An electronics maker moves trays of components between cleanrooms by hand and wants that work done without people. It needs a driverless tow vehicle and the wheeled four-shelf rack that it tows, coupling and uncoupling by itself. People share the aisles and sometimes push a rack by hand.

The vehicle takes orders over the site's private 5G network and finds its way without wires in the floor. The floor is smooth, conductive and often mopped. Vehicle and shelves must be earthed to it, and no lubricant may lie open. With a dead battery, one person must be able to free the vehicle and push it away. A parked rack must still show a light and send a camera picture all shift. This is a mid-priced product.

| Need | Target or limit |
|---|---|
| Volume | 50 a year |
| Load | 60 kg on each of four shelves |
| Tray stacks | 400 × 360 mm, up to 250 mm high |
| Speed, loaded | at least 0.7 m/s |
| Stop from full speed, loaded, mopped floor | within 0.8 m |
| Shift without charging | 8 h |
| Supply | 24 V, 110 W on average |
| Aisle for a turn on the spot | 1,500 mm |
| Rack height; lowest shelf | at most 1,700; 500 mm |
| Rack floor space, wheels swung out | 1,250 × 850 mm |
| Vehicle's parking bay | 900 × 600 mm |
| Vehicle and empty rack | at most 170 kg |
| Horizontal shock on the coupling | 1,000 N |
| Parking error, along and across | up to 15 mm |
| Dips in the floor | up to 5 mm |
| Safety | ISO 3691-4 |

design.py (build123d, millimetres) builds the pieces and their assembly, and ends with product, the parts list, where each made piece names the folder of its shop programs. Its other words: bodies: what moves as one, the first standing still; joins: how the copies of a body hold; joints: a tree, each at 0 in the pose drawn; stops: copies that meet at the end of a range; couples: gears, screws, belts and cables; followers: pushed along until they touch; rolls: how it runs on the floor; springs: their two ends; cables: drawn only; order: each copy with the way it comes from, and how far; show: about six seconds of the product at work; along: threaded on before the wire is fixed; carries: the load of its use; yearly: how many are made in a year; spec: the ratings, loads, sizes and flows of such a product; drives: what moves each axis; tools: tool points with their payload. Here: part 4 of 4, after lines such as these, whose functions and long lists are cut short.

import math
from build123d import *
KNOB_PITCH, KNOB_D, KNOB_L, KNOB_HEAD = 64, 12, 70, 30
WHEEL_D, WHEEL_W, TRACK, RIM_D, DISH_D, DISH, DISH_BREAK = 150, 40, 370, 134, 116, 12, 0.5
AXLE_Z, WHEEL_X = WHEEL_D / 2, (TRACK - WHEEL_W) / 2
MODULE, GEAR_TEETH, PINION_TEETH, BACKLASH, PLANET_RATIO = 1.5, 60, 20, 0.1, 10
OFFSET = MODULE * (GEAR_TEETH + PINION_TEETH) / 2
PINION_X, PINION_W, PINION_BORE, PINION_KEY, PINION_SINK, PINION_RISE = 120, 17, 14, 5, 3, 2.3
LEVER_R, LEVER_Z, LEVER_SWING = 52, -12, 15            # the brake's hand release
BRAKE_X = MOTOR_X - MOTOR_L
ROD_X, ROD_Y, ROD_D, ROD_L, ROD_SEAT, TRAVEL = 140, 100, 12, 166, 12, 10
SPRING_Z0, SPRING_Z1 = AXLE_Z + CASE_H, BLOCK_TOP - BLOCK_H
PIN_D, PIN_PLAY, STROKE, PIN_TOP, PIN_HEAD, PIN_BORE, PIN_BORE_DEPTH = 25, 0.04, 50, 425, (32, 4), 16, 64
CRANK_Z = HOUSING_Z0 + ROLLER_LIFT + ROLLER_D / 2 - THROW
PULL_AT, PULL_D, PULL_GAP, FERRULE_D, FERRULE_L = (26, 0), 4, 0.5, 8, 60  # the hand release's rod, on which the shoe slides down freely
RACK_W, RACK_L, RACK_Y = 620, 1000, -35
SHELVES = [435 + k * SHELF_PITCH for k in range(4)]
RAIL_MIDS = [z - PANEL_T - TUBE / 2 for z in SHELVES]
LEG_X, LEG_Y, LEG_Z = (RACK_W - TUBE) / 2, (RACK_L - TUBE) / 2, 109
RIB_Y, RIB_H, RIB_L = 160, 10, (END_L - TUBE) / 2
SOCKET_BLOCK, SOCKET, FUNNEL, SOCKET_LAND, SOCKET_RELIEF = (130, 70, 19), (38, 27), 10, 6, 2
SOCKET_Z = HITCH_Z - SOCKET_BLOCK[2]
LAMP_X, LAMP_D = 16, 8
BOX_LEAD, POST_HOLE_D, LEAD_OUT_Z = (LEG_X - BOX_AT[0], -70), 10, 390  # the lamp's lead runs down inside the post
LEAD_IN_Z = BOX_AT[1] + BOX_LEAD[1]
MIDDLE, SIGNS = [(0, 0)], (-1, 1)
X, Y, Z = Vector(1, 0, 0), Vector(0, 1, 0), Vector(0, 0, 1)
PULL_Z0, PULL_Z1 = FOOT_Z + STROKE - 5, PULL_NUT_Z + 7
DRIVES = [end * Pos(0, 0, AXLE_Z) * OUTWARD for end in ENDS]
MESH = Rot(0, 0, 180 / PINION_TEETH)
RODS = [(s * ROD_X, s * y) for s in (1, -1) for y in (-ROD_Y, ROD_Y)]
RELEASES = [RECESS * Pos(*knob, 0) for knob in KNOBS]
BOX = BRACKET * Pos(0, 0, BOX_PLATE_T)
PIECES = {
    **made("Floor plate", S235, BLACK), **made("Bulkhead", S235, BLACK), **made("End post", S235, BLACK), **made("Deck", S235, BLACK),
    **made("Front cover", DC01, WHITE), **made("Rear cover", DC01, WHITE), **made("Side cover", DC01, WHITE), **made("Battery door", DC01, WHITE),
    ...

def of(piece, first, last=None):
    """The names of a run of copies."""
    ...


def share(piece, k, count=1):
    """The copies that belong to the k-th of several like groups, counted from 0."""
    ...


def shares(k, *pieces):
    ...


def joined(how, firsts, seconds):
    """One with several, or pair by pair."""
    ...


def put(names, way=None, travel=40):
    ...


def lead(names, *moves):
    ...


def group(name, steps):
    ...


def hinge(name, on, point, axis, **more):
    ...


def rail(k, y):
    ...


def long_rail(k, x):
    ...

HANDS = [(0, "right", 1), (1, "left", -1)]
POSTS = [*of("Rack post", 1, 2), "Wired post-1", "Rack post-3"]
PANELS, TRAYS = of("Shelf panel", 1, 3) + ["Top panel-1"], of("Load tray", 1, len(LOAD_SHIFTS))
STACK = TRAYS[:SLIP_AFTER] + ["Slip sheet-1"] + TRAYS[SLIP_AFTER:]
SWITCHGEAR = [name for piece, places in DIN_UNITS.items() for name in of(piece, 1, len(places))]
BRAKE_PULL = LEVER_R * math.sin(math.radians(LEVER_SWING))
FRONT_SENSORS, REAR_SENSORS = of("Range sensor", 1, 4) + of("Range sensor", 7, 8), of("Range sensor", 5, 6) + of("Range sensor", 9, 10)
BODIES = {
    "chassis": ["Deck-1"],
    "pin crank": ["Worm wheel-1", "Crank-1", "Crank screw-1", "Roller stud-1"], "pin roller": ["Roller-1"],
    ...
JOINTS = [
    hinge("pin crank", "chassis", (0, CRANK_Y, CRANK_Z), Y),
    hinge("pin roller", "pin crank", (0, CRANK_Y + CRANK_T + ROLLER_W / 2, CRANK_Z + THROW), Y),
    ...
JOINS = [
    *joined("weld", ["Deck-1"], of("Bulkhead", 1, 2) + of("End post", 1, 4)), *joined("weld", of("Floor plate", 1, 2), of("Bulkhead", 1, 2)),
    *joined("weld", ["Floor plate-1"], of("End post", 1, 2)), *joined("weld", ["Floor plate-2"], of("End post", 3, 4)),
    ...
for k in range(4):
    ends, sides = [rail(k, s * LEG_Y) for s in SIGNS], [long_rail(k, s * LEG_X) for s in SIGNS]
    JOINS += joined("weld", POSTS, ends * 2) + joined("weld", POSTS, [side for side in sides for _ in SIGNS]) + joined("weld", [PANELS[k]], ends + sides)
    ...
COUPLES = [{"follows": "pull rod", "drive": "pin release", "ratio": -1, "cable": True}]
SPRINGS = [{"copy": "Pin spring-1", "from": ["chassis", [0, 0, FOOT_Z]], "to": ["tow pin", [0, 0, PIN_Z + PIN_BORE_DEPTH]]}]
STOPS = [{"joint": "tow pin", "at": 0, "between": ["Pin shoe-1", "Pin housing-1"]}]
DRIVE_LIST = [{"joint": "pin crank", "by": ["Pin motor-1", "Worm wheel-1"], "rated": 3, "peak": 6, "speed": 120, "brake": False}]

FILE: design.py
for k, hand, s in HANDS:
    carrier, wheel, pinion, rotor, lever = (f"{hand} {link}" for link in ("suspension", "wheel", "pinion", "rotor", "brake lever"))
    BODIES |= {
        carrier: shares(k, "Carrier", "Gear cover", ("Case dowel", 2), ("Case screw", 4), ("Outer ring", 2), "Lip seal", "Gearhead", ("Gearhead screw", 4), "Motor stator",
                        ("Motor screw", 4), "Brake", ("Brake screw", 3), "Encoder", ("Encoder screw", 2), ("Rod bush", 4)),
        wheel: shares(k, "Axle", ("Inner ring", 2), "Gear", "Gear key", "Gear shim", "Seal ring", "Wheel key", "Wheel hub", "Tyre", "Wheel washer", "Lock washer", "Wheel screw"),
        pinion: shares(k, "Planet carrier", "Pinion", "Pinion key", "Pinion washer", "Pinion screw"),
        rotor: shares(k, "Motor rotor", "Sun shaft", "Brake disc", "Code disc"), lever: share("Brake lever", k),
    }
    JOINTS += [{"name": carrier, "type": "slide", "on": "chassis", "moves": carrier, "at": [s * ROD_X, 0, AXLE_Z], "axis": list(Z), "range": [-TRAVEL, TRAVEL]},
               hinge(wheel, carrier, (s * TRACK / 2, 0, AXLE_Z), X), hinge(pinion, carrier, (s * PINION_X, s * OFFSET, AXLE_Z), X), hinge(rotor, carrier, (0, s * OFFSET, AXLE_Z), X),
               hinge(lever, carrier, (s * (BRAKE_X + LEVER_Z), s * OFFSET, AXLE_Z), s * X, range=[0, LEVER_SWING])]
    COUPLES += [{"follows": pinion, "drive": wheel, "ratio": -GEAR_TEETH / PINION_TEETH, "between": shares(k, "Pinion", "Gear")},
                {"follows": rotor, "drive": pinion, "ratio": PLANET_RATIO, "between": shares(k, "Sun shaft", "Planet carrier"), "unit": True},
                {"follows": lever, "drive": "brake release", "ratio": LEVER_SWING / BRAKE_PULL, "cable": True}]
    DRIVE_LIST += [{"joint": wheel, "by": shares(k, "Motor stator", "Motor rotor"), "rated": 8, "peak": 14, "speed": 600, "brake": True}]
    STOPS += [{"joint": carrier, "at": end * TRAVEL, "between": [f"Carrier-{k + 1}", f"{stop}-{2 * k + 1}"]} for end, stop in ((1, "Bump stop"), (-1, "Droop stop"))]
    SPRINGS += [{"copy": name, "from": [carrier, [x, y, SPRING_Z0]], "to": ["chassis", [x, y, SPRING_Z1]]} for name, (x, y) in zip(share("Wheel spring", k, 2), RODS[2 * k:])]
    JOINS += [*joined("press", share("Carrier", k), [f"Outer ring-{2 * k + 2}", *shares(k, "Lip seal", ("Case dowel", 2), ("Rod bush", 4))]),
              *joined("press", share("Axle", k), shares(k, ("Inner ring", 2), "Gear key", "Wheel key")), *joined("press", share("Planet carrier", k), share("Pinion key", k)),
              *joined("overmould", share("Tyre", k), share("Wheel hub", k)),
              *joined("press", share("Motor rotor", k), shares(k, "Sun shaft", "Code disc")),  # each has a clamping hub of its own
              *joined("press", share("Guide rod", k, 2), share("Bump stop", k, 2)), *joined("press", share("Guide rod", k, 2), share("Droop stop", k, 2)),
              *joined("snap", share("Bulkhead", k), share("Grommet", k, 2)), *joined("snap", share("Floor plate", k), share("Floor grommet", k))]


# ---------------------------------------------------------------- order of assembly
def drive_steps(k, hand, s):
    out, one = s * X, lambda *pieces: shares(k, *pieces)
    inner, outer = ([f"Outer ring-{2 * k + n}", f"Inner ring-{2 * k + n}"] for n in (1, 2))
    rod_screws = share("Rod screw", k, 4)
    return [
        group(f"{hand} axle", [put(one("Axle")), put(one("Gear key"), s * Y, 10), put(one("Gear"), out, 80), put(one("Gear shim"), out, 60), put(inner, -out, 20)]),
        group(f"{hand} gearmotor", [
            put(one("Gearhead", "Planet carrier", "Sun shaft")), put(one("Pinion key"), (DRIVES[k] * MESH).x_axis.direction, 10),
            put(one("Pinion"), out, 40), put(one("Pinion washer"), out, 10), put(one("Pinion screw"), out, 20),
            put(one("Gear cover"), out, 50), put(one(("Gearhead screw", 4)), out, 40),
            put(one("Motor stator", "Motor rotor"), -out, 30), put(one(("Motor screw", 4)), -out, 140), put(one("Brake", "Brake disc", "Brake lever"), -out, 60), put(one(("Brake screw", 3)), -out, 60),
            put(one("Encoder", "Code disc"), -out, 25), put(one(("Encoder screw", 2)), -out, 30)]),
        group(f"{hand} wheel", [put(one("Wheel hub")), {"put": one("Tyre"), "in_place": "poured"}]),  # injected onto the knurled rim in its mould
        group(f"{hand} drive", [
            put(one("Carrier")), put(share("Rod bush", k, 4)[::2], -Z, 60), put(share("Rod bush", k, 4)[1::2], Z, 35), put(one(("Case dowel", 2)), -out, 25), put(outer, -out, 50),
            put([f"@{hand} axle"], -out, 90), put([f"@{hand} gearmotor"], -out, 60), put(one(("Case screw", 4)), -out, 200), put(one("Lip seal"), out, 45), put(one("Seal ring"), out, 45),
            put(one("Wheel key"), s * Y, 10), put([f"@{hand} wheel"], out, 40), put(one("Wheel washer"), out, 20), put(one("Lock washer"), out, 20), put(one("Wheel screw"), out, 35),
            put(one(("Guide rod", 2)), Z, 170), put(one(("Droop stop", 2)), -Z, 30), put(one(("Bump stop", 2)), Z, 70), put(one(("Wheel spring", 2)), Z, 80),
            put(one("End block", "Floating block"), -Z, 30), put(one("Yoke"), Z, 20), put(rod_screws[::2], -Z, 30), put(rod_screws[1::2], Z, 30),
            put(one("Wheel guard"), Z, 110), put(one(("Guard screw", 2)), out, 70)]),
        put([f"@{hand} drive"], -Z, 250),
    ]


def bulkhead_steps(k):
    out = (-Y, Y)[k]
    return [lead(share("Motor driver", 1 - k), -20 * out, -320 * Z), lead(share("Unit screw", 1 - k, 4), -60 * out, -320 * Z), put(share("Grommet", k, 2), out, 250)]


def end_steps(k):
    """The drives are screwed fast before castors and scanner stand in the driver's way."""
    out, one = (-Y, Y)[k], lambda *pieces: shares(k, *pieces)
    return [
        put(one(("Block pin", 3)), out, 30), put(share("Block screw", 2 * k, 2), out, 250), lead(share("Block screw", 2 * k + 1, 2), 35 * out, 130 * out.cross(-Z)),
        put(one(("Pan screw", 2)), out, 25), put(one("Floor grommet"), -Z, 110), put(one("Traction weight"), -Z, 110), put(one("Ballast bar"), -Z, 110), put(one(("Traction screw", 2)), -Z, 110),
        group(f"bumper {k + 1}", [put(one("Bumper carrier")), put(one("Bumper"), -Z), put(one("Tape switch"), out, 260)]),
        put([f"@bumper {k + 1}"], -Z, 110), put(one(("Bumper screw", 6)), Z, 20),
        *[put([f"Caster {part}-{n}" for part in ("plate", "fork", "wheel")], -Z, 110) for n in (k + 1, k + 3)],
        put(one(("Caster screw", 8)), -Z, 110), put(one(("Caster nut", 8)), Z, 20),
        put(one("Scanner"), -Z, 130), put(one(("Scanner screw", 3)), Z, 20),
    ]


def cover_steps(k, cover, fittings, nuts):
    out, sides = (-Y, Y)[k], (X, -X) if k == 0 else (-X, X)
    lights, flanks = list(zip(share("Light lens", k, 2), share("Light strip", k, 2), sides)), zip((FRONT_SENSORS, REAR_SENSORS)[k][-2:], sides)
    return [group(cover.lower(), [put([f"{cover}-1"]), *[put(names, out, 45) for names in fittings], put(nuts, -out, 40), *[put([name], side) for name, side in flanks],
                                  *[step for lens, led, side in lights for step in (put([lens], (out + side).normalized(), 30), put([led], -(out + side).normalized(), 30))]]),
            put([f"@{cover.lower()}"], out, 280)]


def shelf_steps(k):
    frame = [rail(k, s * LEG_Y) for s in SIGNS], [long_rail(k, s * LEG_X) for s in SIGNS]
    inside = [[long_rail(k, 0)], share("Rib", k - 1, 4)] if k else [[rail(0, s * RIB_Y) for s in SIGNS]]
    return [put(names, Z, SHELVES[-1] - SHELVES[k] + 40) for names in (*frame, *inside, [PANELS[k]], *([share("Upright", k, 4)] if k < 3 else []))]


BEHIND_POSTS = {"Brake relay-1": X, "Precharge relay-1": -X}  # these come in from the side
ORDER = [
    put(["Deck-1"]), put(of("Bulkhead", 1, 2), -Z), put(of("End post", 1, 4), -Z), put(["Floor plate-1"], -Y, 240), put(["Floor plate-2"], Y, 240),
    *bulkhead_steps(0), *bulkhead_steps(1), *[step for hand in HANDS for step in drive_steps(*hand)], put(["Belly pan-1"], -Z, 70), *end_steps(0), *end_steps(1),
    group("pin", [put(["Tow pin-1"]), put(["Pin shoe-1"], Z, 150), put(["Shoe bush-1"], Z, 150), put(["Shoe screw-1"], -Y),
                  put(["Pin spring-1"], -Z, 80), put(["Spring guide-1"], -Z, 130), put(["Guide rod-5"], Z, 140)]),
    group("pin bracket", [
        put(["Pin bracket-1"]), put(["Pin motor-1", "Worm wheel-1"], -Y), put(of("Worm screw", 1, 4), Y), put(["Crank-1"], Y), put(["Crank screw-1"], -Z, 20),
        put(["Roller stud-1", "Roller-1"], Y), put(of("Pin switch", 1, 2), -Y), put(of("Switch nut", 1, 2), Y), put(of("Switch nut", 3, 4), -Y)]),
    group("pin module", [
        put(["@pin bracket"]), put(["@pin"], Y, 100), put(of("Foot screw", 1, 2), -Z), put(["Pull ferrule-1", "Pull rod-1"], -Z, 150), put(["Pull nut-1"], Z),
        group("pin bridge", [put(["Pin bridge-1"]), put(["Hitch sensor-1"], Z), put(["Sensor nut-1"], Z), put(["Sensor nut-2"], -Z)]),
        put(["@pin bridge"], Z, 110), put(["Rod screw-9"], Z), put(of("Bracket screw", 1, 2), Z),
        group("pin housing", [put(["Pin housing-1"]), put(["Pin bush-1"], -Z, 25), put(["Pin bush-2"], Z, 30), put(["Wiper-1"], Z, 10)]),
        put(["@pin housing"], Z, 135), put(of("Housing screw", 1, 6), Z)]),
    put(["@pin module"], Z, 200), put(of("Bridge screw", 1, 6), Z),
    lead(["Counterweight-1"], 20 * Z, -220 * Y), put(of("Weight screw", 1, 2), Z, 230), put(of("Shelf pillar", 1, 8), Z, 230),
    group("electronics", [
        put(["Electronics plate-1"]), put(of("Board standoff", 1, 4), -Z, 15), put(["Computer-1"], Z), put(of("Computer screw", 1, 4), -Z), put(["Control board-1"], Z),
        put(of("Board screw", 1, 4), Z), put(["Camera block-1"], Z), put(["Camera-1"], Z), put(of("Camera screw", 1, 3), -Z)]),
    lead(["@electronics"], 5 * Z, -220 * Y), put(of("Shelf screw", 1, 4), Z, 200),
    lead(["DIN rail-1"], -30 * Y, 430 * X), put(of("Rail washer", 1, 3), -Y, 230), put(of("Rail screw", 1, 3), -Y, 230),
    *[lead([name], -20 * Y, 110 * BEHIND_POSTS[name]) if name in BEHIND_POSTS else put([name], -Y, 230) for name in SWITCHGEAR],
    lead(["Charge fuse-1"], 5 * Z, -110 * X), lead(["Main fuse-1"], 5 * Z, -80 * X), put(of("Fuse washer", 1, 4), Z, 20), put(of("Fuse screw", 1, 4), Z, 20),
    put(["Cover plug-1"], Y, 230), put(of("Unit screw", 13, 14), Y, 230),
    group("battery tray", [put(["Battery tray-1"]), put(of("Tray nut", 1, 2), -Z, 15)]),
    put(["@battery tray"], Y, 220), put(of("Battery pad", 1, 2), Y, 200), put(of("Tray screw", 1, 4), Z, 20),
    put(["Modem-1"], Z), put(of("Unit screw", 9, 12), Z), put(of("Antenna", 1, 2), Z), lead(of("Antenna nut", 1, 2), -20 * Z, 80 * X),
    *cover_steps(0, "Front cover", [["Fascia-1"], [*of("Rocker", 1, 4), "USB socket-1", *of("Range sensor", 1, 4), "Camera bezel-1"], ["Green button-1", "Red button-1", "Stop button-1"]],
                 ["Button nut-1", "Button nut-2", "Stop nut-1"]),
    *cover_steps(1, "Rear cover", [of("Range sensor", 5, 6), ["Stop button-2", "Isolator-1", "Charge socket-1"]], ["Button nut-3", "Button nut-4", "Stop nut-2"]),
    # The rear cover is wired on the bench and plugged in through its hatch; then the battery slides in.
    put(["Battery-1"], Y, 220), lead(of("Thumb screw", 1, 2), 20 * Z, 60 * Y), put(["Battery door-1"], Y), put(of("Post screw", 1, 2), -Y), put(of("Post screw", 3, 4), Y),
    group("release pocket", [
        put(["Release pocket-1"]), put(of("Pocket nut", 1, 4), -X, 10), put(["Release switch-1"], -Z), lead(["Release switch nut-1"], 25 * Z, 45 * X), put(["Release switch nut-2"], -Z),
        *[put(shares(k, "Release guide", "Release knob"), X, 115) for k in (0, 1)], put(of("Release nut", 1, 2), -X, 80)]),
    group("release cover", [put(["Release cover-1"]), put(["@release pocket"], -X), put(of("Pocket screw", 1, 4), X)]),
    put(["@release cover"], X, 125), put(["Side cover-1"], -X),
    *[step for k, _, s in HANDS for step in (put(share("Cover screw", k, 10), s * X), put(share("Guide pad", k, 2), s * X))],
    put(of("Pad screw", 1, 8), Z), put(of("Hood pillar", 1, 6), Z), put(["Hood-1"], Z, 110), put(of("Hood washer", 1, 6), Z), put(of("Hood screw", 1, 6), Z),
    group("rack", [
        put(POSTS), put(of("Caster plug", 1, 4), -Z), put(["Guide rail-1"], X), put(["Guide rail-2"], -X), put(of("Rail cap", 1, 4), Z),
        *shelf_steps(0), put(["Hitch plate-1"], -Z),
        put(["Side rod-1"], -X), *shelf_steps(1), *shelf_steps(2), *shelf_steps(3), put(["Card plate-1"], Y), put(["Box bracket-1"], -Y),
        *[put([f"Rack caster {part}-{n}" for part in ("stem", "fork", "wheel")], -Z) for n in range(1, 5)],
        put(["Socket block-1"], -Z), put(of("Socket screw", 1, 4), -Z),
        put(of("Marker plate", 1, 2), -Z), put(of("Marker screw", 1, 4), -Z), put(["Marker lamp-1"], -Y), put(["Lamp nut-1"], Y, 20),
        group("radio box", [
            put(["Radio box-1"]), put(of("Lid insert", 1, 4), -Y), put(["Box button-1"], -X), put(["Button nut-5"], X, 36), put(["Charge jack-1"], -Z), put(["Jack nut-1"], Z, 14),
            put(["Box battery-1", "Box radio-1"], -Y, 55)]),
        put(["Post grommet-1"], -Y), put(["Post grommet-2"], Y), put(["@radio box"], -Y), put(of("Box screw", 1, 4), -Y, 60),
        group("box lid", [put(["Box lid-1"]), put(["Roof camera-1"], -Y)]), put(["@box lid"], -Y), put(of("Lid screw", 1, 4), -Y)]),
    put(["@rack"], Z, 450), *[put([name], Y, 500) for name in STACK],  # in use the vehicle drives under the rack
]

# ---------------------------------------------------------------- harness
# 24 V, 30 A   battery > main fuse > cover plug > isolator > cover plug > terminal block (6 mm2)
# 29 V, 10 A   charge socket > cover plug > 15 A charge fuse > the BMS's one-way charge port, so that the socket is dead without a charger
# 24 V, 22 A   terminal block > two contactors in series > two motor drivers (2.5 mm2 each); a motor takes 6 A rated, 11 A peak
# 24 V, 3 A    first contactor > pre-charge relay > 10 ohm > drivers. The first contactor closes with no load; the drivers' 4400 uF charge
#              with 2.9 A at most, and after 0.5 s the second closes with no voltage across it
# 24 V, 6.3 A  logic fuse > control board, both converters, brake relay and safety relay, whose leads also feed the two scanners,
#              the release switch and the drivers' logic, so that the encoders count on with the contactors open
# 24 V, 0.5 A  brake relay, two contacts in series > each brake coil; the coils have no tie to the drivers' bus, so coasting motors can't hold them open
# 12 V, 5 A    converter > computer and modem; the computer feeds camera and USB socket, and reads the scanners through their data cables
# 5 V, 3 A     converter > the ten range sensors, on two I2C buses; each is given its own address before it is fitted, and keeps it
# Each driver runs its motor with the Hall sensors, reads its encoder and asks the safety relay to open the brakes; CAN links computer, board, drivers and battery
# in one line, whose two ends hold the terminators; those in the drivers stay off.
# The board's bridge runs the pin motor (0.7 A, 2 A peak) to the angle that the crank's sensor gives. The board reads pin switches, hitch sensor,
# rockers, buttons and range sensors, and switches the lamps. The rack counts as coupled when the pin is up and the hitch sensor sees its block.
# Each pin-out on the board has a plug of its own series or pin count, so a lead fits only sockets that are wired like its own.
# Emergency stop, latched: a stop button, a tape switch or the brakes' knob off its seat. The safety relay at once takes away the drivers' STO
# inputs, drops brake relay and both contactors, and cuts the pin motor's bridge. It is reset by the red button, which also halts the run, so a
# reset starts nothing; the green button or the radio does that. It refuses while the knob is out, or while the feedback loop through the mirror
# contacts of both contactors, pre-charge relay and brake relay is open, which finds a first weld. Then each driver tries its closed brake.
# Field stop, not latched: the warning field (1,800) slows the train to a halt. The protective field gives the drivers' quick stop, 0.7 m/s2;
# the relay watches the ramp, and sets STO and the brakes at rest, or at once if the ramp is missed. The contactors stay closed, and the train
# goes on by itself once the field has been clear for 2 s.
# From 0.78 m/s the loaded train stops in 0.54 m by quick stop, 0.56 on a mopped floor (mu 0.3), and 0.64 by its brakes, delays included,
# or 0.69 after a missed ramp. So the protective field ends 900 beyond the rack; the short field for docking holds only below 0.1 m/s.
# The scanners look through the rack's castors. The relay picks their fields by both wheels' speeds: above 0.1 m/s they leave out only a trailing
# castor's shadow. An arc under 5 m radius toward the leading scanner's own side would run the post along that shadow, so it has no field and
# the relay stops it; the train takes those corners by turning on the spot, where each post leaves its shadow sideways.
# 11 V, 0.5 A  the rack's own battery, charged through its jack > button > radio, which feeds the roof camera and the marker lamp
# A cable of several cores is drawn as one line, and plugs and the ties that hold the runs to the chassis are left out
RED, BLACK_LEAD, GREY, YELLOW, BLUE = "red plastic", "black rubber", "grey plastic", "yellow plastic", "blue plastic"
BEND, BOWDEN_BEND = {2: 7, 3: 10, 4: 15, 6: 20}, 25
STEM_ENDS = [(place * Pos(0, 0, 8 - KNOB_L)).position for place in RELEASES]


def wire(d, finish, *points, on="chassis", sprung=None, riding=0, pulls=None):
    """A cable through square corners, each rounded; its plug and the first `riding` corners move with the body `sprung`.
    A Bowden cable runs between the two bodies that `pulls` names."""
    points, bend = [Vector(p) for p in points], BOWDEN_BEND if pulls else BEND[d]
    ways, (first, last) = [(b - a).normalized() for a, b in zip(points, points[1:])], pulls or (sprung or on, on)
    through = [[first, points[0], ways[0]]]
    for k, corner in enumerate(points[1:-1]):
        body = sprung if k < riding else on
        through += [[body, corner - ways[k] * bend, ways[k]], [body, corner + ways[k + 1] * bend, ways[k + 1]]]
    through.append([last, points[-1], ways[-1]])
    return {"d": d, "finish": finish, "through": [b for a, b in zip([None, *through], through) if not a or (b[1] - a[1]).length > 0.5]}


def drive_leads(hand, s):
    """Each rides on the drive, then hangs free in a loop: motor and encoder to the driver, the brake to the brake relay, its release cable to the knob."""
    to_relay = {1: [(175, 70, 240), (175, 70, 191), (175, 192, 191), (-145, 192, 191), (-145, 192, 215)],
                -1: [(175, 70, 240), (175, 70, 213), (195, 70, 213), (195, 70, 189), (195, -200, 189), (157, -200, 189), (157, -200, 215)]}[s]
    leads = [(6, 3, [(15, -60, 113), (15, -60, 140), (95, -60, 140), (95, -60, 180), (95, 30, 180), (95, 30, 240), (95, -85, 240)]),
             (4, 3, [(70, -60, 108), (70, -60, 125), (70, -25, 125), (70, -25, 190), (70, 45, 190), (70, 45, 240), (145, 45, 240), (145, -85, 240)]),
             (3, 4, [(45, -60, 111), (45, -60, 125), (45, -5, 125), (80, -5, 125), (80, -5, 165), (80, 70, 165), (80, 70, 240), *to_relay])]
    x, y, z = STEM_ENDS[0] + 1.5 * s * Y
    release = {1: [(-42, 112, 78.5), (-42, 112, 170), (90, 112, 170), (90, 112, z), (90, y, z), (x, y, z)],
               -1: [(42, -112, 78.5), (42, -112, 170), (110, -112, 170), (88, y, 170), (88, y, z), (x, y, z)]}[s]
    return [*[wire(d, BLACK_LEAD, *[(-s * x, -s * y, z) for x, y, z in way], sprung=f"{hand} suspension", riding=riding) for d, riding, way in leads],
            wire(3, BLACK_LEAD, *release, sprung=f"{hand} suspension", riding=1, pulls=(f"{hand} brake lever", "brake release"))]


def in_box(*points):
    return [(BOX * Pos(p)).position for p in points]


CABLES = [
    *drive_leads("right", 1), *drive_leads("left", -1),
    wire(3, BLACK_LEAD, (*PULL_AT, PULL_Z0), (*PULL_AT, 100), (87, STEM_ENDS[1].Y, 100), (87, STEM_ENDS[1].Y, STEM_ENDS[1].Z), STEM_ENDS[1], pulls=("pull rod", "pin release")),  # the pin's release
    wire(6, RED, (-100, 318, 290), (-100, 340, 290), (-190, 340, 290), (-190, 230, 290), (-190, 230, 140)),  # battery plus to main fuse
    wire(6, BLACK_LEAD, (-100, 318, 275), (-100, 340, 275), (-180, 340, 275), (-180, 340, 195), (-180, -150, 195), (-140, -150, 195),
         (-140, -150, 215)),  # battery minus to terminal block
    wire(6, RED, (-190, 200, 140), (-190, 200, 175), (-190, 150, 175), (-190, 150, 135), (175, 150, 135), (175, 150, 242)),  # main fuse to cover plug
    wire(6, RED, (195, 170, 242), (195, 170, 220), (150, 170, 220), (150, 170, 180), (190, 170, 180), (190, -150, 180), (-115, -150, 180),
         (-115, -150, 215)),  # cover plug to terminal block
    wire(6, RED, (-105, -160, 295), (-105, -160, 315), (-65, -160, 315), (-65, -160, 295)),  # terminal block to first contactor
    wire(6, RED, (-75, -170, 215), (-75, -170, 195), (-35, -170, 195), (-35, -170, 215)),  # first to second contactor
    wire(4, RED, (-35, -150, 295), (-35, -150, 310), (-190, -150, 310), (-190, -150, 190), (-190, -115, 190), (-190, -115, 290),
         (-95, -115, 290), (-95, 85, 290)),  # second contactor to right driver
    wire(4, RED, (-15, -150, 295), (-15, -150, 310), (175, -150, 310), (175, -150, 195), (175, -65, 195), (175, -65, 290), (95, -65, 290),
         (95, -85, 290)),  # second contactor to left driver
    wire(4, BLACK_LEAD, (-120, 85, 290), (-120, -110, 290), (-170, -110, 290), (-170, -110, 185), (-170, -170, 185), (-140, -170, 185),
         (-140, -170, 215)),  # right driver to terminal block
    wire(4, BLACK_LEAD, (120, -85, 290), (120, -70, 290), (190, -70, 290), (190, -70, 190), (190, -160, 190), (190, -160, 155),
         (-130, -160, 155), (-130, -160, 215)),  # left driver to terminal block
    wire(4, BLACK_LEAD, (175, 170, 242), (175, 170, 225), (175, 200, 225), (145, 200, 225), (145, 135, 225), (-160, 135, 225), (-160, 200, 225),
         (-160, 200, 140)),  # cover plug to charge fuse
    wire(4, BLACK_LEAD, (-160, 230, 140), (-160, 230, 315), (-100, 230, 315), (-100, 340, 315), (-100, 340, 260), (-100, 318, 260)),  # charge fuse to battery
    wire(4, BLACK_LEAD, (-120, -170, 295), (-120, -170, 315), (-120, -140, 315), (130, -140, 315), (130, -185, 315), (130, -185, 295)),  # terminal block to logic fuse
    wire(4, BLACK_LEAD, (50, -190, 156.6), (50, -190, 190), (50, -145, 190), (180, -145, 190), (180, -115, 190), (180, -115, 220),
         (30, -115, 220), (30, -115, 190), (30, -70, 190), (15.5, -70, 190)),  # control board to pin motor
    wire(3, BLACK_LEAD, (130, -185, 215), (130, -185, 175), (130, -165, 175), (35, -165, 175), (35, -190, 175), (35, -190, 156.6)),  # logic fuse to control board
    wire(3, BLACK_LEAD, (125, -155, 295), (125, -155, 305), (105, -155, 305), (105, -155, 295)),  # logic fuse to 5 V converter
    wire(3, BLACK_LEAD, (125, -170, 295), (125, -170, 305), (75, -170, 305), (75, -170, 295)),  # logic fuse to 12 V converter
    wire(3, BLACK_LEAD, (125, -170, 215), (125, -170, 205), (45, -170, 205), (45, -170, 215)),  # logic fuse to safety relay
    wire(3, YELLOW, (15, -185, 295), (15, -185, 305), (-55, -185, 305), (-55, -185, 295)),  # safety relay to first contactor coil
    wire(3, YELLOW, (15, -200, 295), (15, -200, 305), (-5, -200, 305), (-5, -200, 295)),  # safety relay to second contactor coil
    wire(3, YELLOW, (45, -200, 215), (45, -200, 175), (45, -220, 175), (115, -220, 175), (115, -190, 175), (115, -190, 156.6)),  # safety relay to control board
    wire(3, YELLOW, (50, -317, 248), (50, -305, 248), (70, -305, 248), (70, -305, 305), (45, -305, 305), (45, -220, 305), (45, -220, 295)),  # front stop button to safety relay
    wire(3, YELLOW, (-32, -317, 253), (-32, -305, 253), (-32, -305, 305), (15, -305, 305), (15, -220, 305), (15, -220, 295)),  # red button to the safety relay's reset
    wire(3, YELLOW, (199, 37, 198), (199, 37, 176), (188, -100, 176), (188, -208, 176), (188, -208, 201), (36, -208, 201), (36, -208, 215)),  # release switch to safety relay
    wire(3, YELLOW, (45, -190, 295), (45, -190, 310), (151, -190, 310), (151, -190, 295)),  # safety relay to brake relay: coils and feedback
    wire(3, BLACK_LEAD, (133, -157, 215), (133, -157, 205), (155, -157, 205), (155, -157, 215)),  # logic fuse to brake relay
    wire(4, YELLOW, (172, -85, 240), (172, -55, 240), (172, -55, 177), (172, -142, 177), (38, -142, 177), (38, -142, 215)),  # left driver to safety relay: STO, quick stop, logic supply
    wire(4, YELLOW, (-172, 85, 240), (-172, 50, 240), (-172, 50, 177), (-172, -142, 177), (23, -142, 177), (23, -142, 215)),  # right driver likewise
    wire(3, YELLOW, (11, -198, 215), (11, -198, 205), (-10, -198, 205), (-10, -198, 215)),  # safety relay to the second contactor's mirror contact
    wire(3, YELLOW, (-35, -198, 215), (-35, -198, 205), (-60, -198, 205), (-60, -198, 215)),  # on to the first contactor's
    wire(3, YELLOW, (-85, -182, 215), (-85, -182, 205), (-156, -182, 205), (-156, -182, 215)),  # on to the pre-charge relay's, and back
    wire(3, YELLOW, (30, -178, 295), (30, -178, 312), (-156, -178, 312), (-156, -178, 295)),  # safety relay to the pre-charge relay's coil
    wire(3, RED, (-85, -155, 215), (-85, -155, 203), (-156, -155, 203), (-156, -155, 215)),  # first contactor to pre-charge relay
    wire(3, RED, (-156, -157, 295), (-156, -157, 305), (-176, -157, 305), (-176, -157, 295)),  # pre-charge relay to resistor
    wire(3, RED, (-176, -165, 295), (-176, -165, 305), (-25, -165, 305), (-25, -165, 295)),  # resistor to the drivers' side of the second contactor
    wire(3, YELLOW, (175, 150, 288), (175, 150, 315), (90, 150, 315), (90, 170, 315), (90, 170, 335), (90, -135, 335), (45, -135, 335),
         (45, -155, 335), (45, -155, 295)),  # cover plug to safety relay, for the rear stop button
    wire(3, YELLOW, (226, -135, 93), (226, -125, 93), (180, -125, 93), (180, -150, 93), (180, -150, 150), (45, -150, 150), (45, -170, 150),
         (45, -170, 185), (45, -150, 185), (45, -150, 215)),  # front tape switch to safety relay
    wire(3, YELLOW, (-226, 135, 93), (-226, 125, 93), (-180, 125, 93), (-180, 150, 93), (-180, 150, 125), (-205, 150, 125), (-205, 150, 195),
         (-185, 150, 195), (-185, -175, 195), (-105, -175, 195), (-105, -150, 195), (15, -150, 195), (15, -150, 215)),  # rear tape switch to safety relay
    wire(4, YELLOW, (175, -295, 122), (175, -295, 175), (30, -295, 175), (30, -220, 175), (30, -220, 215)),  # front scanner's supply and outputs to safety relay
    wire(4, YELLOW, (-175, 295, 122), (-175, 295, 145), (-145, 295, 145), (-145, 135, 145), (-145, 135, 180), (-175, 135, 180),
         (-175, -165, 180), (15, -165, 180), (15, -205, 180), (15, -205, 215)),  # rear scanner's supply and outputs to safety relay
    wire(3, YELLOW, (120, -85, 240), (120, -75, 240), (120, -75, 215), (170, -75, 215), (170, -75, 185), (170, -140, 185), (30, -140, 185),
         (30, -160, 185), (30, -160, 215)),  # left driver's encoder output to safety relay
    wire(3, YELLOW, (-120, 85, 240), (-120, 60, 240), (-120, 60, 220), (-175, 60, 220), (-175, 60, 190), (-175, -145, 190), (15, -145, 190),
         (15, -170, 190), (15, -170, 215)),  # right driver's encoder output to safety relay
    wire(3, BLACK_LEAD, (65, -150, 215), (65, -150, 185), (65, -170, 185), (65, -170, 160), (65, -150, 160), (-40, -150, 160), (-40, -177, 160)),  # 12 V converter to computer
    wire(3, BLACK_LEAD, (65, -155, 295), (65, -155, 340), (135, -155, 340), (135, -113, 340)),  # 12 V converter to modem
    wire(4, BLUE, (-55, -177, 160), (-55, -140, 160), (-55, -140, 210), (115, -140, 210), (115, -205, 210), (115, -205, 340), (150, -205, 340),
         (150, -113, 340)),  # computer to modem
    wire(4, BLUE, (175, -305, 122), (175, -305, 165), (175, -335, 165), (175, -335, 135), (-35, -335, 135), (-35, -335, 165), (-35, -292, 165)),  # front scanner to computer
    wire(4, BLUE, (-175, 305, 122), (-175, 305, 175), (-175, -330, 175), (-175, -330, 135), (-125, -330, 135), (-125, -330, 165),
         (-125, -292, 165)),  # rear scanner to computer
    wire(3, BLUE, (0, -300, 185), (0, -300, 195), (0, -320, 195), (-50, -320, 195), (-50, -320, 165), (-50, -292, 165)),  # camera to computer
    wire(3, BLUE, (0, -329, 253), (0, -310, 253), (-55, -310, 253), (-55, -310, 165), (-80, -310, 165), (-80, -292, 165)),  # USB socket to computer
    wire(3, GREY, (-65, -292, 165), (-65, -305, 165), (-65, -305, 190), (-65, -275, 190), (35, -275, 190), (35, -275, 156.6)),  # computer to control board
    wire(3, BLACK_LEAD, (185, -85, 335), (200, -85, 335), (200, -160, 335), (180, -160, 335), (180, -183, 335)),  # modem to front antenna
    wire(3, BLACK_LEAD, (185, -40, 335), (200, -40, 335), (200, 160, 335), (180, 160, 335), (180, 183, 335)),  # modem to rear antenna
    wire(3, GREY, (95, -190, 156.6), (95, -190, 175), (185, -190, 175), (185, -75, 175), (205, -75, 175), (205, -75, 290), (170, -75, 290),
         (170, -85, 290)),  # control board to left driver
    wire(3, GREY, (145, -85, 290), (145, -75, 290), (145, -75, 310), (-145, -75, 310), (-145, 75, 310), (-145, 75, 290), (-145, 85, 290)),  # left to right driver
    wire(3, GREY, (-170, 85, 290), (-170, 75, 290), (-190, 75, 290), (-190, 75, 180), (-190, 140, 180), (-145, 140, 180), (-145, 330, 180),
         (-145, 330, 250), (-100, 330, 250), (-100, 318, 250)),  # right driver to battery
    wire(3, GREY, (65, -190, 156.6), (65, -190, 185), (185, -190, 185), (185, -120, 185), (185, -120, 220), (45, -120, 220), (45, -120, 285),
         (45, -84, 285)),  # control board to pin-up switch
    wire(3, GREY, (80, -190, 156.6), (80, -190, 175), (80, -170, 175), (80, -170, 155), (180, -170, 155), (180, -170, 175), (180, -120, 175),
         (-45, -120, 175), (-45, -120, 235), (-45, -84, 235)),  # control board to pin-down switch
    wire(3, GREY, (125, -245, 156.6), (125, -245, 195), (190, -245, 195), (190, -110, 195), (190, -110, 215), (0, -110, 215), (0, -110, CRANK_Z),
         (0, -92, CRANK_Z)),  # control board to the crank's angle sensor
    wire(3, GREY, (125, -225, 156.6), (125, -225, 205), (125, -155, 205), (125, -155, 185), (180, -155, 185), (180, 0, 185), (180, 0, 215), (125, 0, 215), (125, 0, 300),
         (55, 0, 300), (55, 0, 310)),  # control board to hitch sensor
    wire(3, GREY, (50, -275, 156.6), (50, -275, 252), (-62, -275, 252), (-62, -317, 252)),  # control board to green button
    wire(3, GREY, (70, -275, 156.6), (70, -275, 247), (-32, -275, 247), (-32, -317, 247)),  # control board to red button
    wire(3, GREY, (90, -275, 156.6), (90, -275, 280), (62, -275, 280), (62, -333.9, 280)),  # control board to the rockers
    wire(3, GREY, (62, -345, 289.5), (62, -345, 305), (33, -345, 305), (33, -345, 289.5)),  # rocker to rocker
    wire(3, GREY, (33, -333.9, 280), (33, -320, 280), (-33, -320, 280), (-33, -333.9, 280)),  # rocker to rocker
    wire(3, GREY, (-33, -345, 289.5), (-33, -345, 305), (-62, -345, 305), (-62, -345, 289.5)),  # rocker to rocker
    wire(3, BLACK_LEAD, (125, -255, 156.6), (125, -255, 175), (160, -255, 175), (160, -255, 125), (140, -255, 125), (140, -346, 125)),  # control board to front right light
    wire(3, BLACK_LEAD, (135, -347, 133), (135, -347, 143), (-135, -347, 143), (-135, -347, 133)),  # on to front left light
    wire(3, GREY, (110, -275, 156.6), (110, -275, 305), (110, -340, 305), (155, -340, 305)),  # control board to upper right range sensor
    wire(3, GREY, (165, -332, 300), (165, -215, 300), (215, -215, 300), (215, -215, 137)),  # on to right flank sensor
    wire(3, GREY, (207, -220, 130), (165, -220, 130), (165, -220, 150), (165, -340, 150), (165, -340, 120), (121, -340, 120)),  # on to lower right sensor
    wire(3, GREY, (99, -340, 120), (-99, -340, 120)),  # on to lower left sensor
    wire(3, GREY, (-121, -340, 120), (-165, -340, 120), (-165, -340, 150), (-165, -220, 150), (-165, -220, 130), (-207, -220, 130)),  # on to left flank sensor
    wire(3, GREY, (-215, -215, 137), (-215, -215, 300), (-165, -215, 300), (-165, -332, 300)),  # on to upper left sensor
    wire(3, BLACK_LEAD, (105, -180, 295), (105, -180, 305), (105, -340, 305), (-155, -340, 305)),  # 5 V converter to the front sensors
    wire(3, BLACK_LEAD, (125, -235, 156.6), (125, -235, 335), (95, -235, 335), (95, 160, 335), (95, 160, 315), (185, 160, 315), (185, 160, 288)),  # control board to cover plug, for the rear lights
    wire(3, GREY, (125, -215, 156.6), (125, -215, 180), (100, -215, 180), (100, -215, 335), (100, 170, 335), (100, 170, 315), (195, 170, 315),
         (195, 150, 315), (195, 150, 288)),  # control board to cover plug, for the rear sensors
    wire(3, BLACK_LEAD, (105, -150, 215), (105, -150, 185), (175, -150, 185), (175, 130, 185), (195, 130, 185), (195, 150, 185), (195, 150, 242)),  # 5 V converter to cover plug
    # the rear cover's own loom, which comes away with it
    wire(6, RED, (58.5, 316, 124), (58.5, 295, 124), (100, 295, 134), (100, 336, 134), (187, 336, 134), (187, 225, 134), (187, 225, 250),
         (187, 179, 250)),  # isolator to cover plug
    wire(6, RED, (51.5, 316, 124), (51.5, 287, 124), (108, 287, 134), (108, 329, 134), (180, 329, 134), (180, 225, 134), (180, 225, 250),
         (180, 179, 250)),  # and back
    wire(4, BLACK_LEAD, (-55, 316, 124), (-55, 278, 124), (88, 278, 124), (88, 328, 124), (194, 328, 124), (194, 225, 124), (194, 225, 250),
         (194, 179, 250)),  # charge socket to cover plug
    wire(3, YELLOW, (165, 316, 285), (165, 285, 285), (195, 285, 285), (195, 190, 285), (175, 190, 285), (175, 179, 285)),  # rear stop button to cover plug
    wire(3, BLACK_LEAD, (195, 179, 280), (195, 190, 280), (220, 190, 280), (220, 190, 125), (200, 190, 125), (200, 250, 125), (221, 250, 125)),  # cover plug to rear right light
    wire(3, BLACK_LEAD, (135, 347, 133), (135, 347, 143), (-135, 347, 143), (-135, 347, 133)),  # on to rear left light
    wire(3, GREY, (195, 179, 265), (195, 215, 265), (215, 215, 265), (215, 215, 137)),  # cover plug to right flank sensor
    wire(3, GREY, (215, 226, 130), (215, 300, 130), (215, 300, 150), (165, 300, 150), (165, 300, 120), (165, 340, 120), (121, 340, 120)),  # on to rear right sensor
    wire(3, GREY, (99, 340, 120), (70, 340, 120), (70, 340, 140), (-75, 340, 140), (-75, 340, 120), (-99, 340, 120)),  # on to rear left sensor
    wire(3, GREY, (-121, 340, 120), (-165, 340, 120), (-165, 340, 150), (-165, 300, 150), (-165, 300, 130), (-215, 300, 130), (-215, 226, 130)),  # on to left flank sensor
    wire(2, RED, *in_box((-23, -8, 39.5), (-23, -25, 39.5), (-23, -25, 32.5)), on="rack"),  # box battery to button
    wire(2, BLACK_LEAD, *in_box((20, -8, 39.5), (20, -22, 39.5), (20, -22, 31)), on="rack"),  # box battery to radio
    wire(2, RED, *in_box((-18.5, -25, 25), (7, -25, 25)), on="rack"),  # button to radio
    wire(2, BLUE, *in_box((30, -22, 31), (30, -22, 45), (30, 74, 45), (4, 74, 45)), on="rack"),  # radio to roof camera
    wire(2, RED, *in_box((26, -77, 25), (26, -69, 25), (-8, -69, 25), (-8, -69, 11), (-8, -8, 11)), on="rack"),  # jack to box battery
    wire(2, BLACK_LEAD, *in_box((29, -77, 25), (29, -62, 25), (0, -62, 25), (0, -62, 11), (0, -8, 11)), on="rack"),  # and back

    wire(4, GREY, *in_box((BOX_LEAD[0], -53, 20), (*BOX_LEAD, 20)), (LEG_X, -519.5, LEAD_IN_Z), (LEG_X, -525.5, LEAD_OUT_Z), (LEG_X, -485, LEAD_OUT_Z),
         (50, -485, LEAD_OUT_Z), (50, -485, RAIL_MIDS[0]), (LAMP_X, -485, RAIL_MIDS[0]), (LAMP_X, -500, RAIL_MIDS[0]), on="rack"),  # radio to marker lamp
]

SHELF_KG = 60  # with the rack, close to 300 kg on tow
SWIVELS = [f"caster swivel {n}" for n in range(1, 5)]

product = {
    "name": "Cleanroom tow vehicle with shelf rack",
    "yearly": 50,
    "pieces": PIECES,
    "bodies": BODIES,
    "joins": JOINS,
    "joints": JOINTS,
    "stops": STOPS,
    "couples": COUPLES,
    "followers": [{"joint": "tow pin", "between": ["Pin shoe-1", "Roller-1", "Pull nut-1"], "toward": 1}],
    "springs": SPRINGS,
    "drives": DRIVE_LIST,
    "rolls": {"along": list(Y), "wheels": [[f"{hand} wheel", f"Tyre-{k + 1}"] for k, hand, _ in HANDS] + [[f"caster wheel {n}", f"Caster wheel-{n}"] for n in range(1, 5)]
              + [[f"rack caster wheel {n}", f"Rack caster wheel-{n}"] for n in range(1, 5)]},
    "cables": CABLES,
    "order": ORDER,
    "show": [{"move": {"roll": 500}, "seconds": 1.5}, {"move": {"pin crank": 180}, "seconds": 1},
             {"move": {"roll": 450, "undock": 50, **dict.fromkeys(SWIVELS, 180)}, "seconds": 0.3}, {"move": {"roll": -400, "undock": 900}, "seconds": 1.2},
             {"move": {"roll": -350, "undock": 850, **dict.fromkeys(SWIVELS, 0)}, "seconds": 0.3},
             {"move": {"roll": 500, "undock": 0}, "seconds": 1.2}, {"move": {"pin crank": 360}, "seconds": 1}, {"move": {"roll": 900}, "seconds": 1}],
    "tools": [{"on": "Shelf panel-2", "at": [0, RACK_Y, SHELVES[1]], "payload_kg": SHELF_KG * len(SHELVES)}],
    "carries": [{"on": [panel], "newtons": 10 * SHELF_KG} for panel in PANELS],
    "spec": {"grams": 154000, "volts": 24, "watts": 110, "run_hours": 8,
             "loads": [{"on": "Tow pin-1", "newtons": 1000, "way": list(Y), "at": [0, 0, SOCKET_Z + FUNNEL + SOCKET_LAND / 2]}],
             "work": [{"drive": "pin crank", "by": "motor", "out": "tow pin", "travel": STROKE, "rated": 3000}]},
}
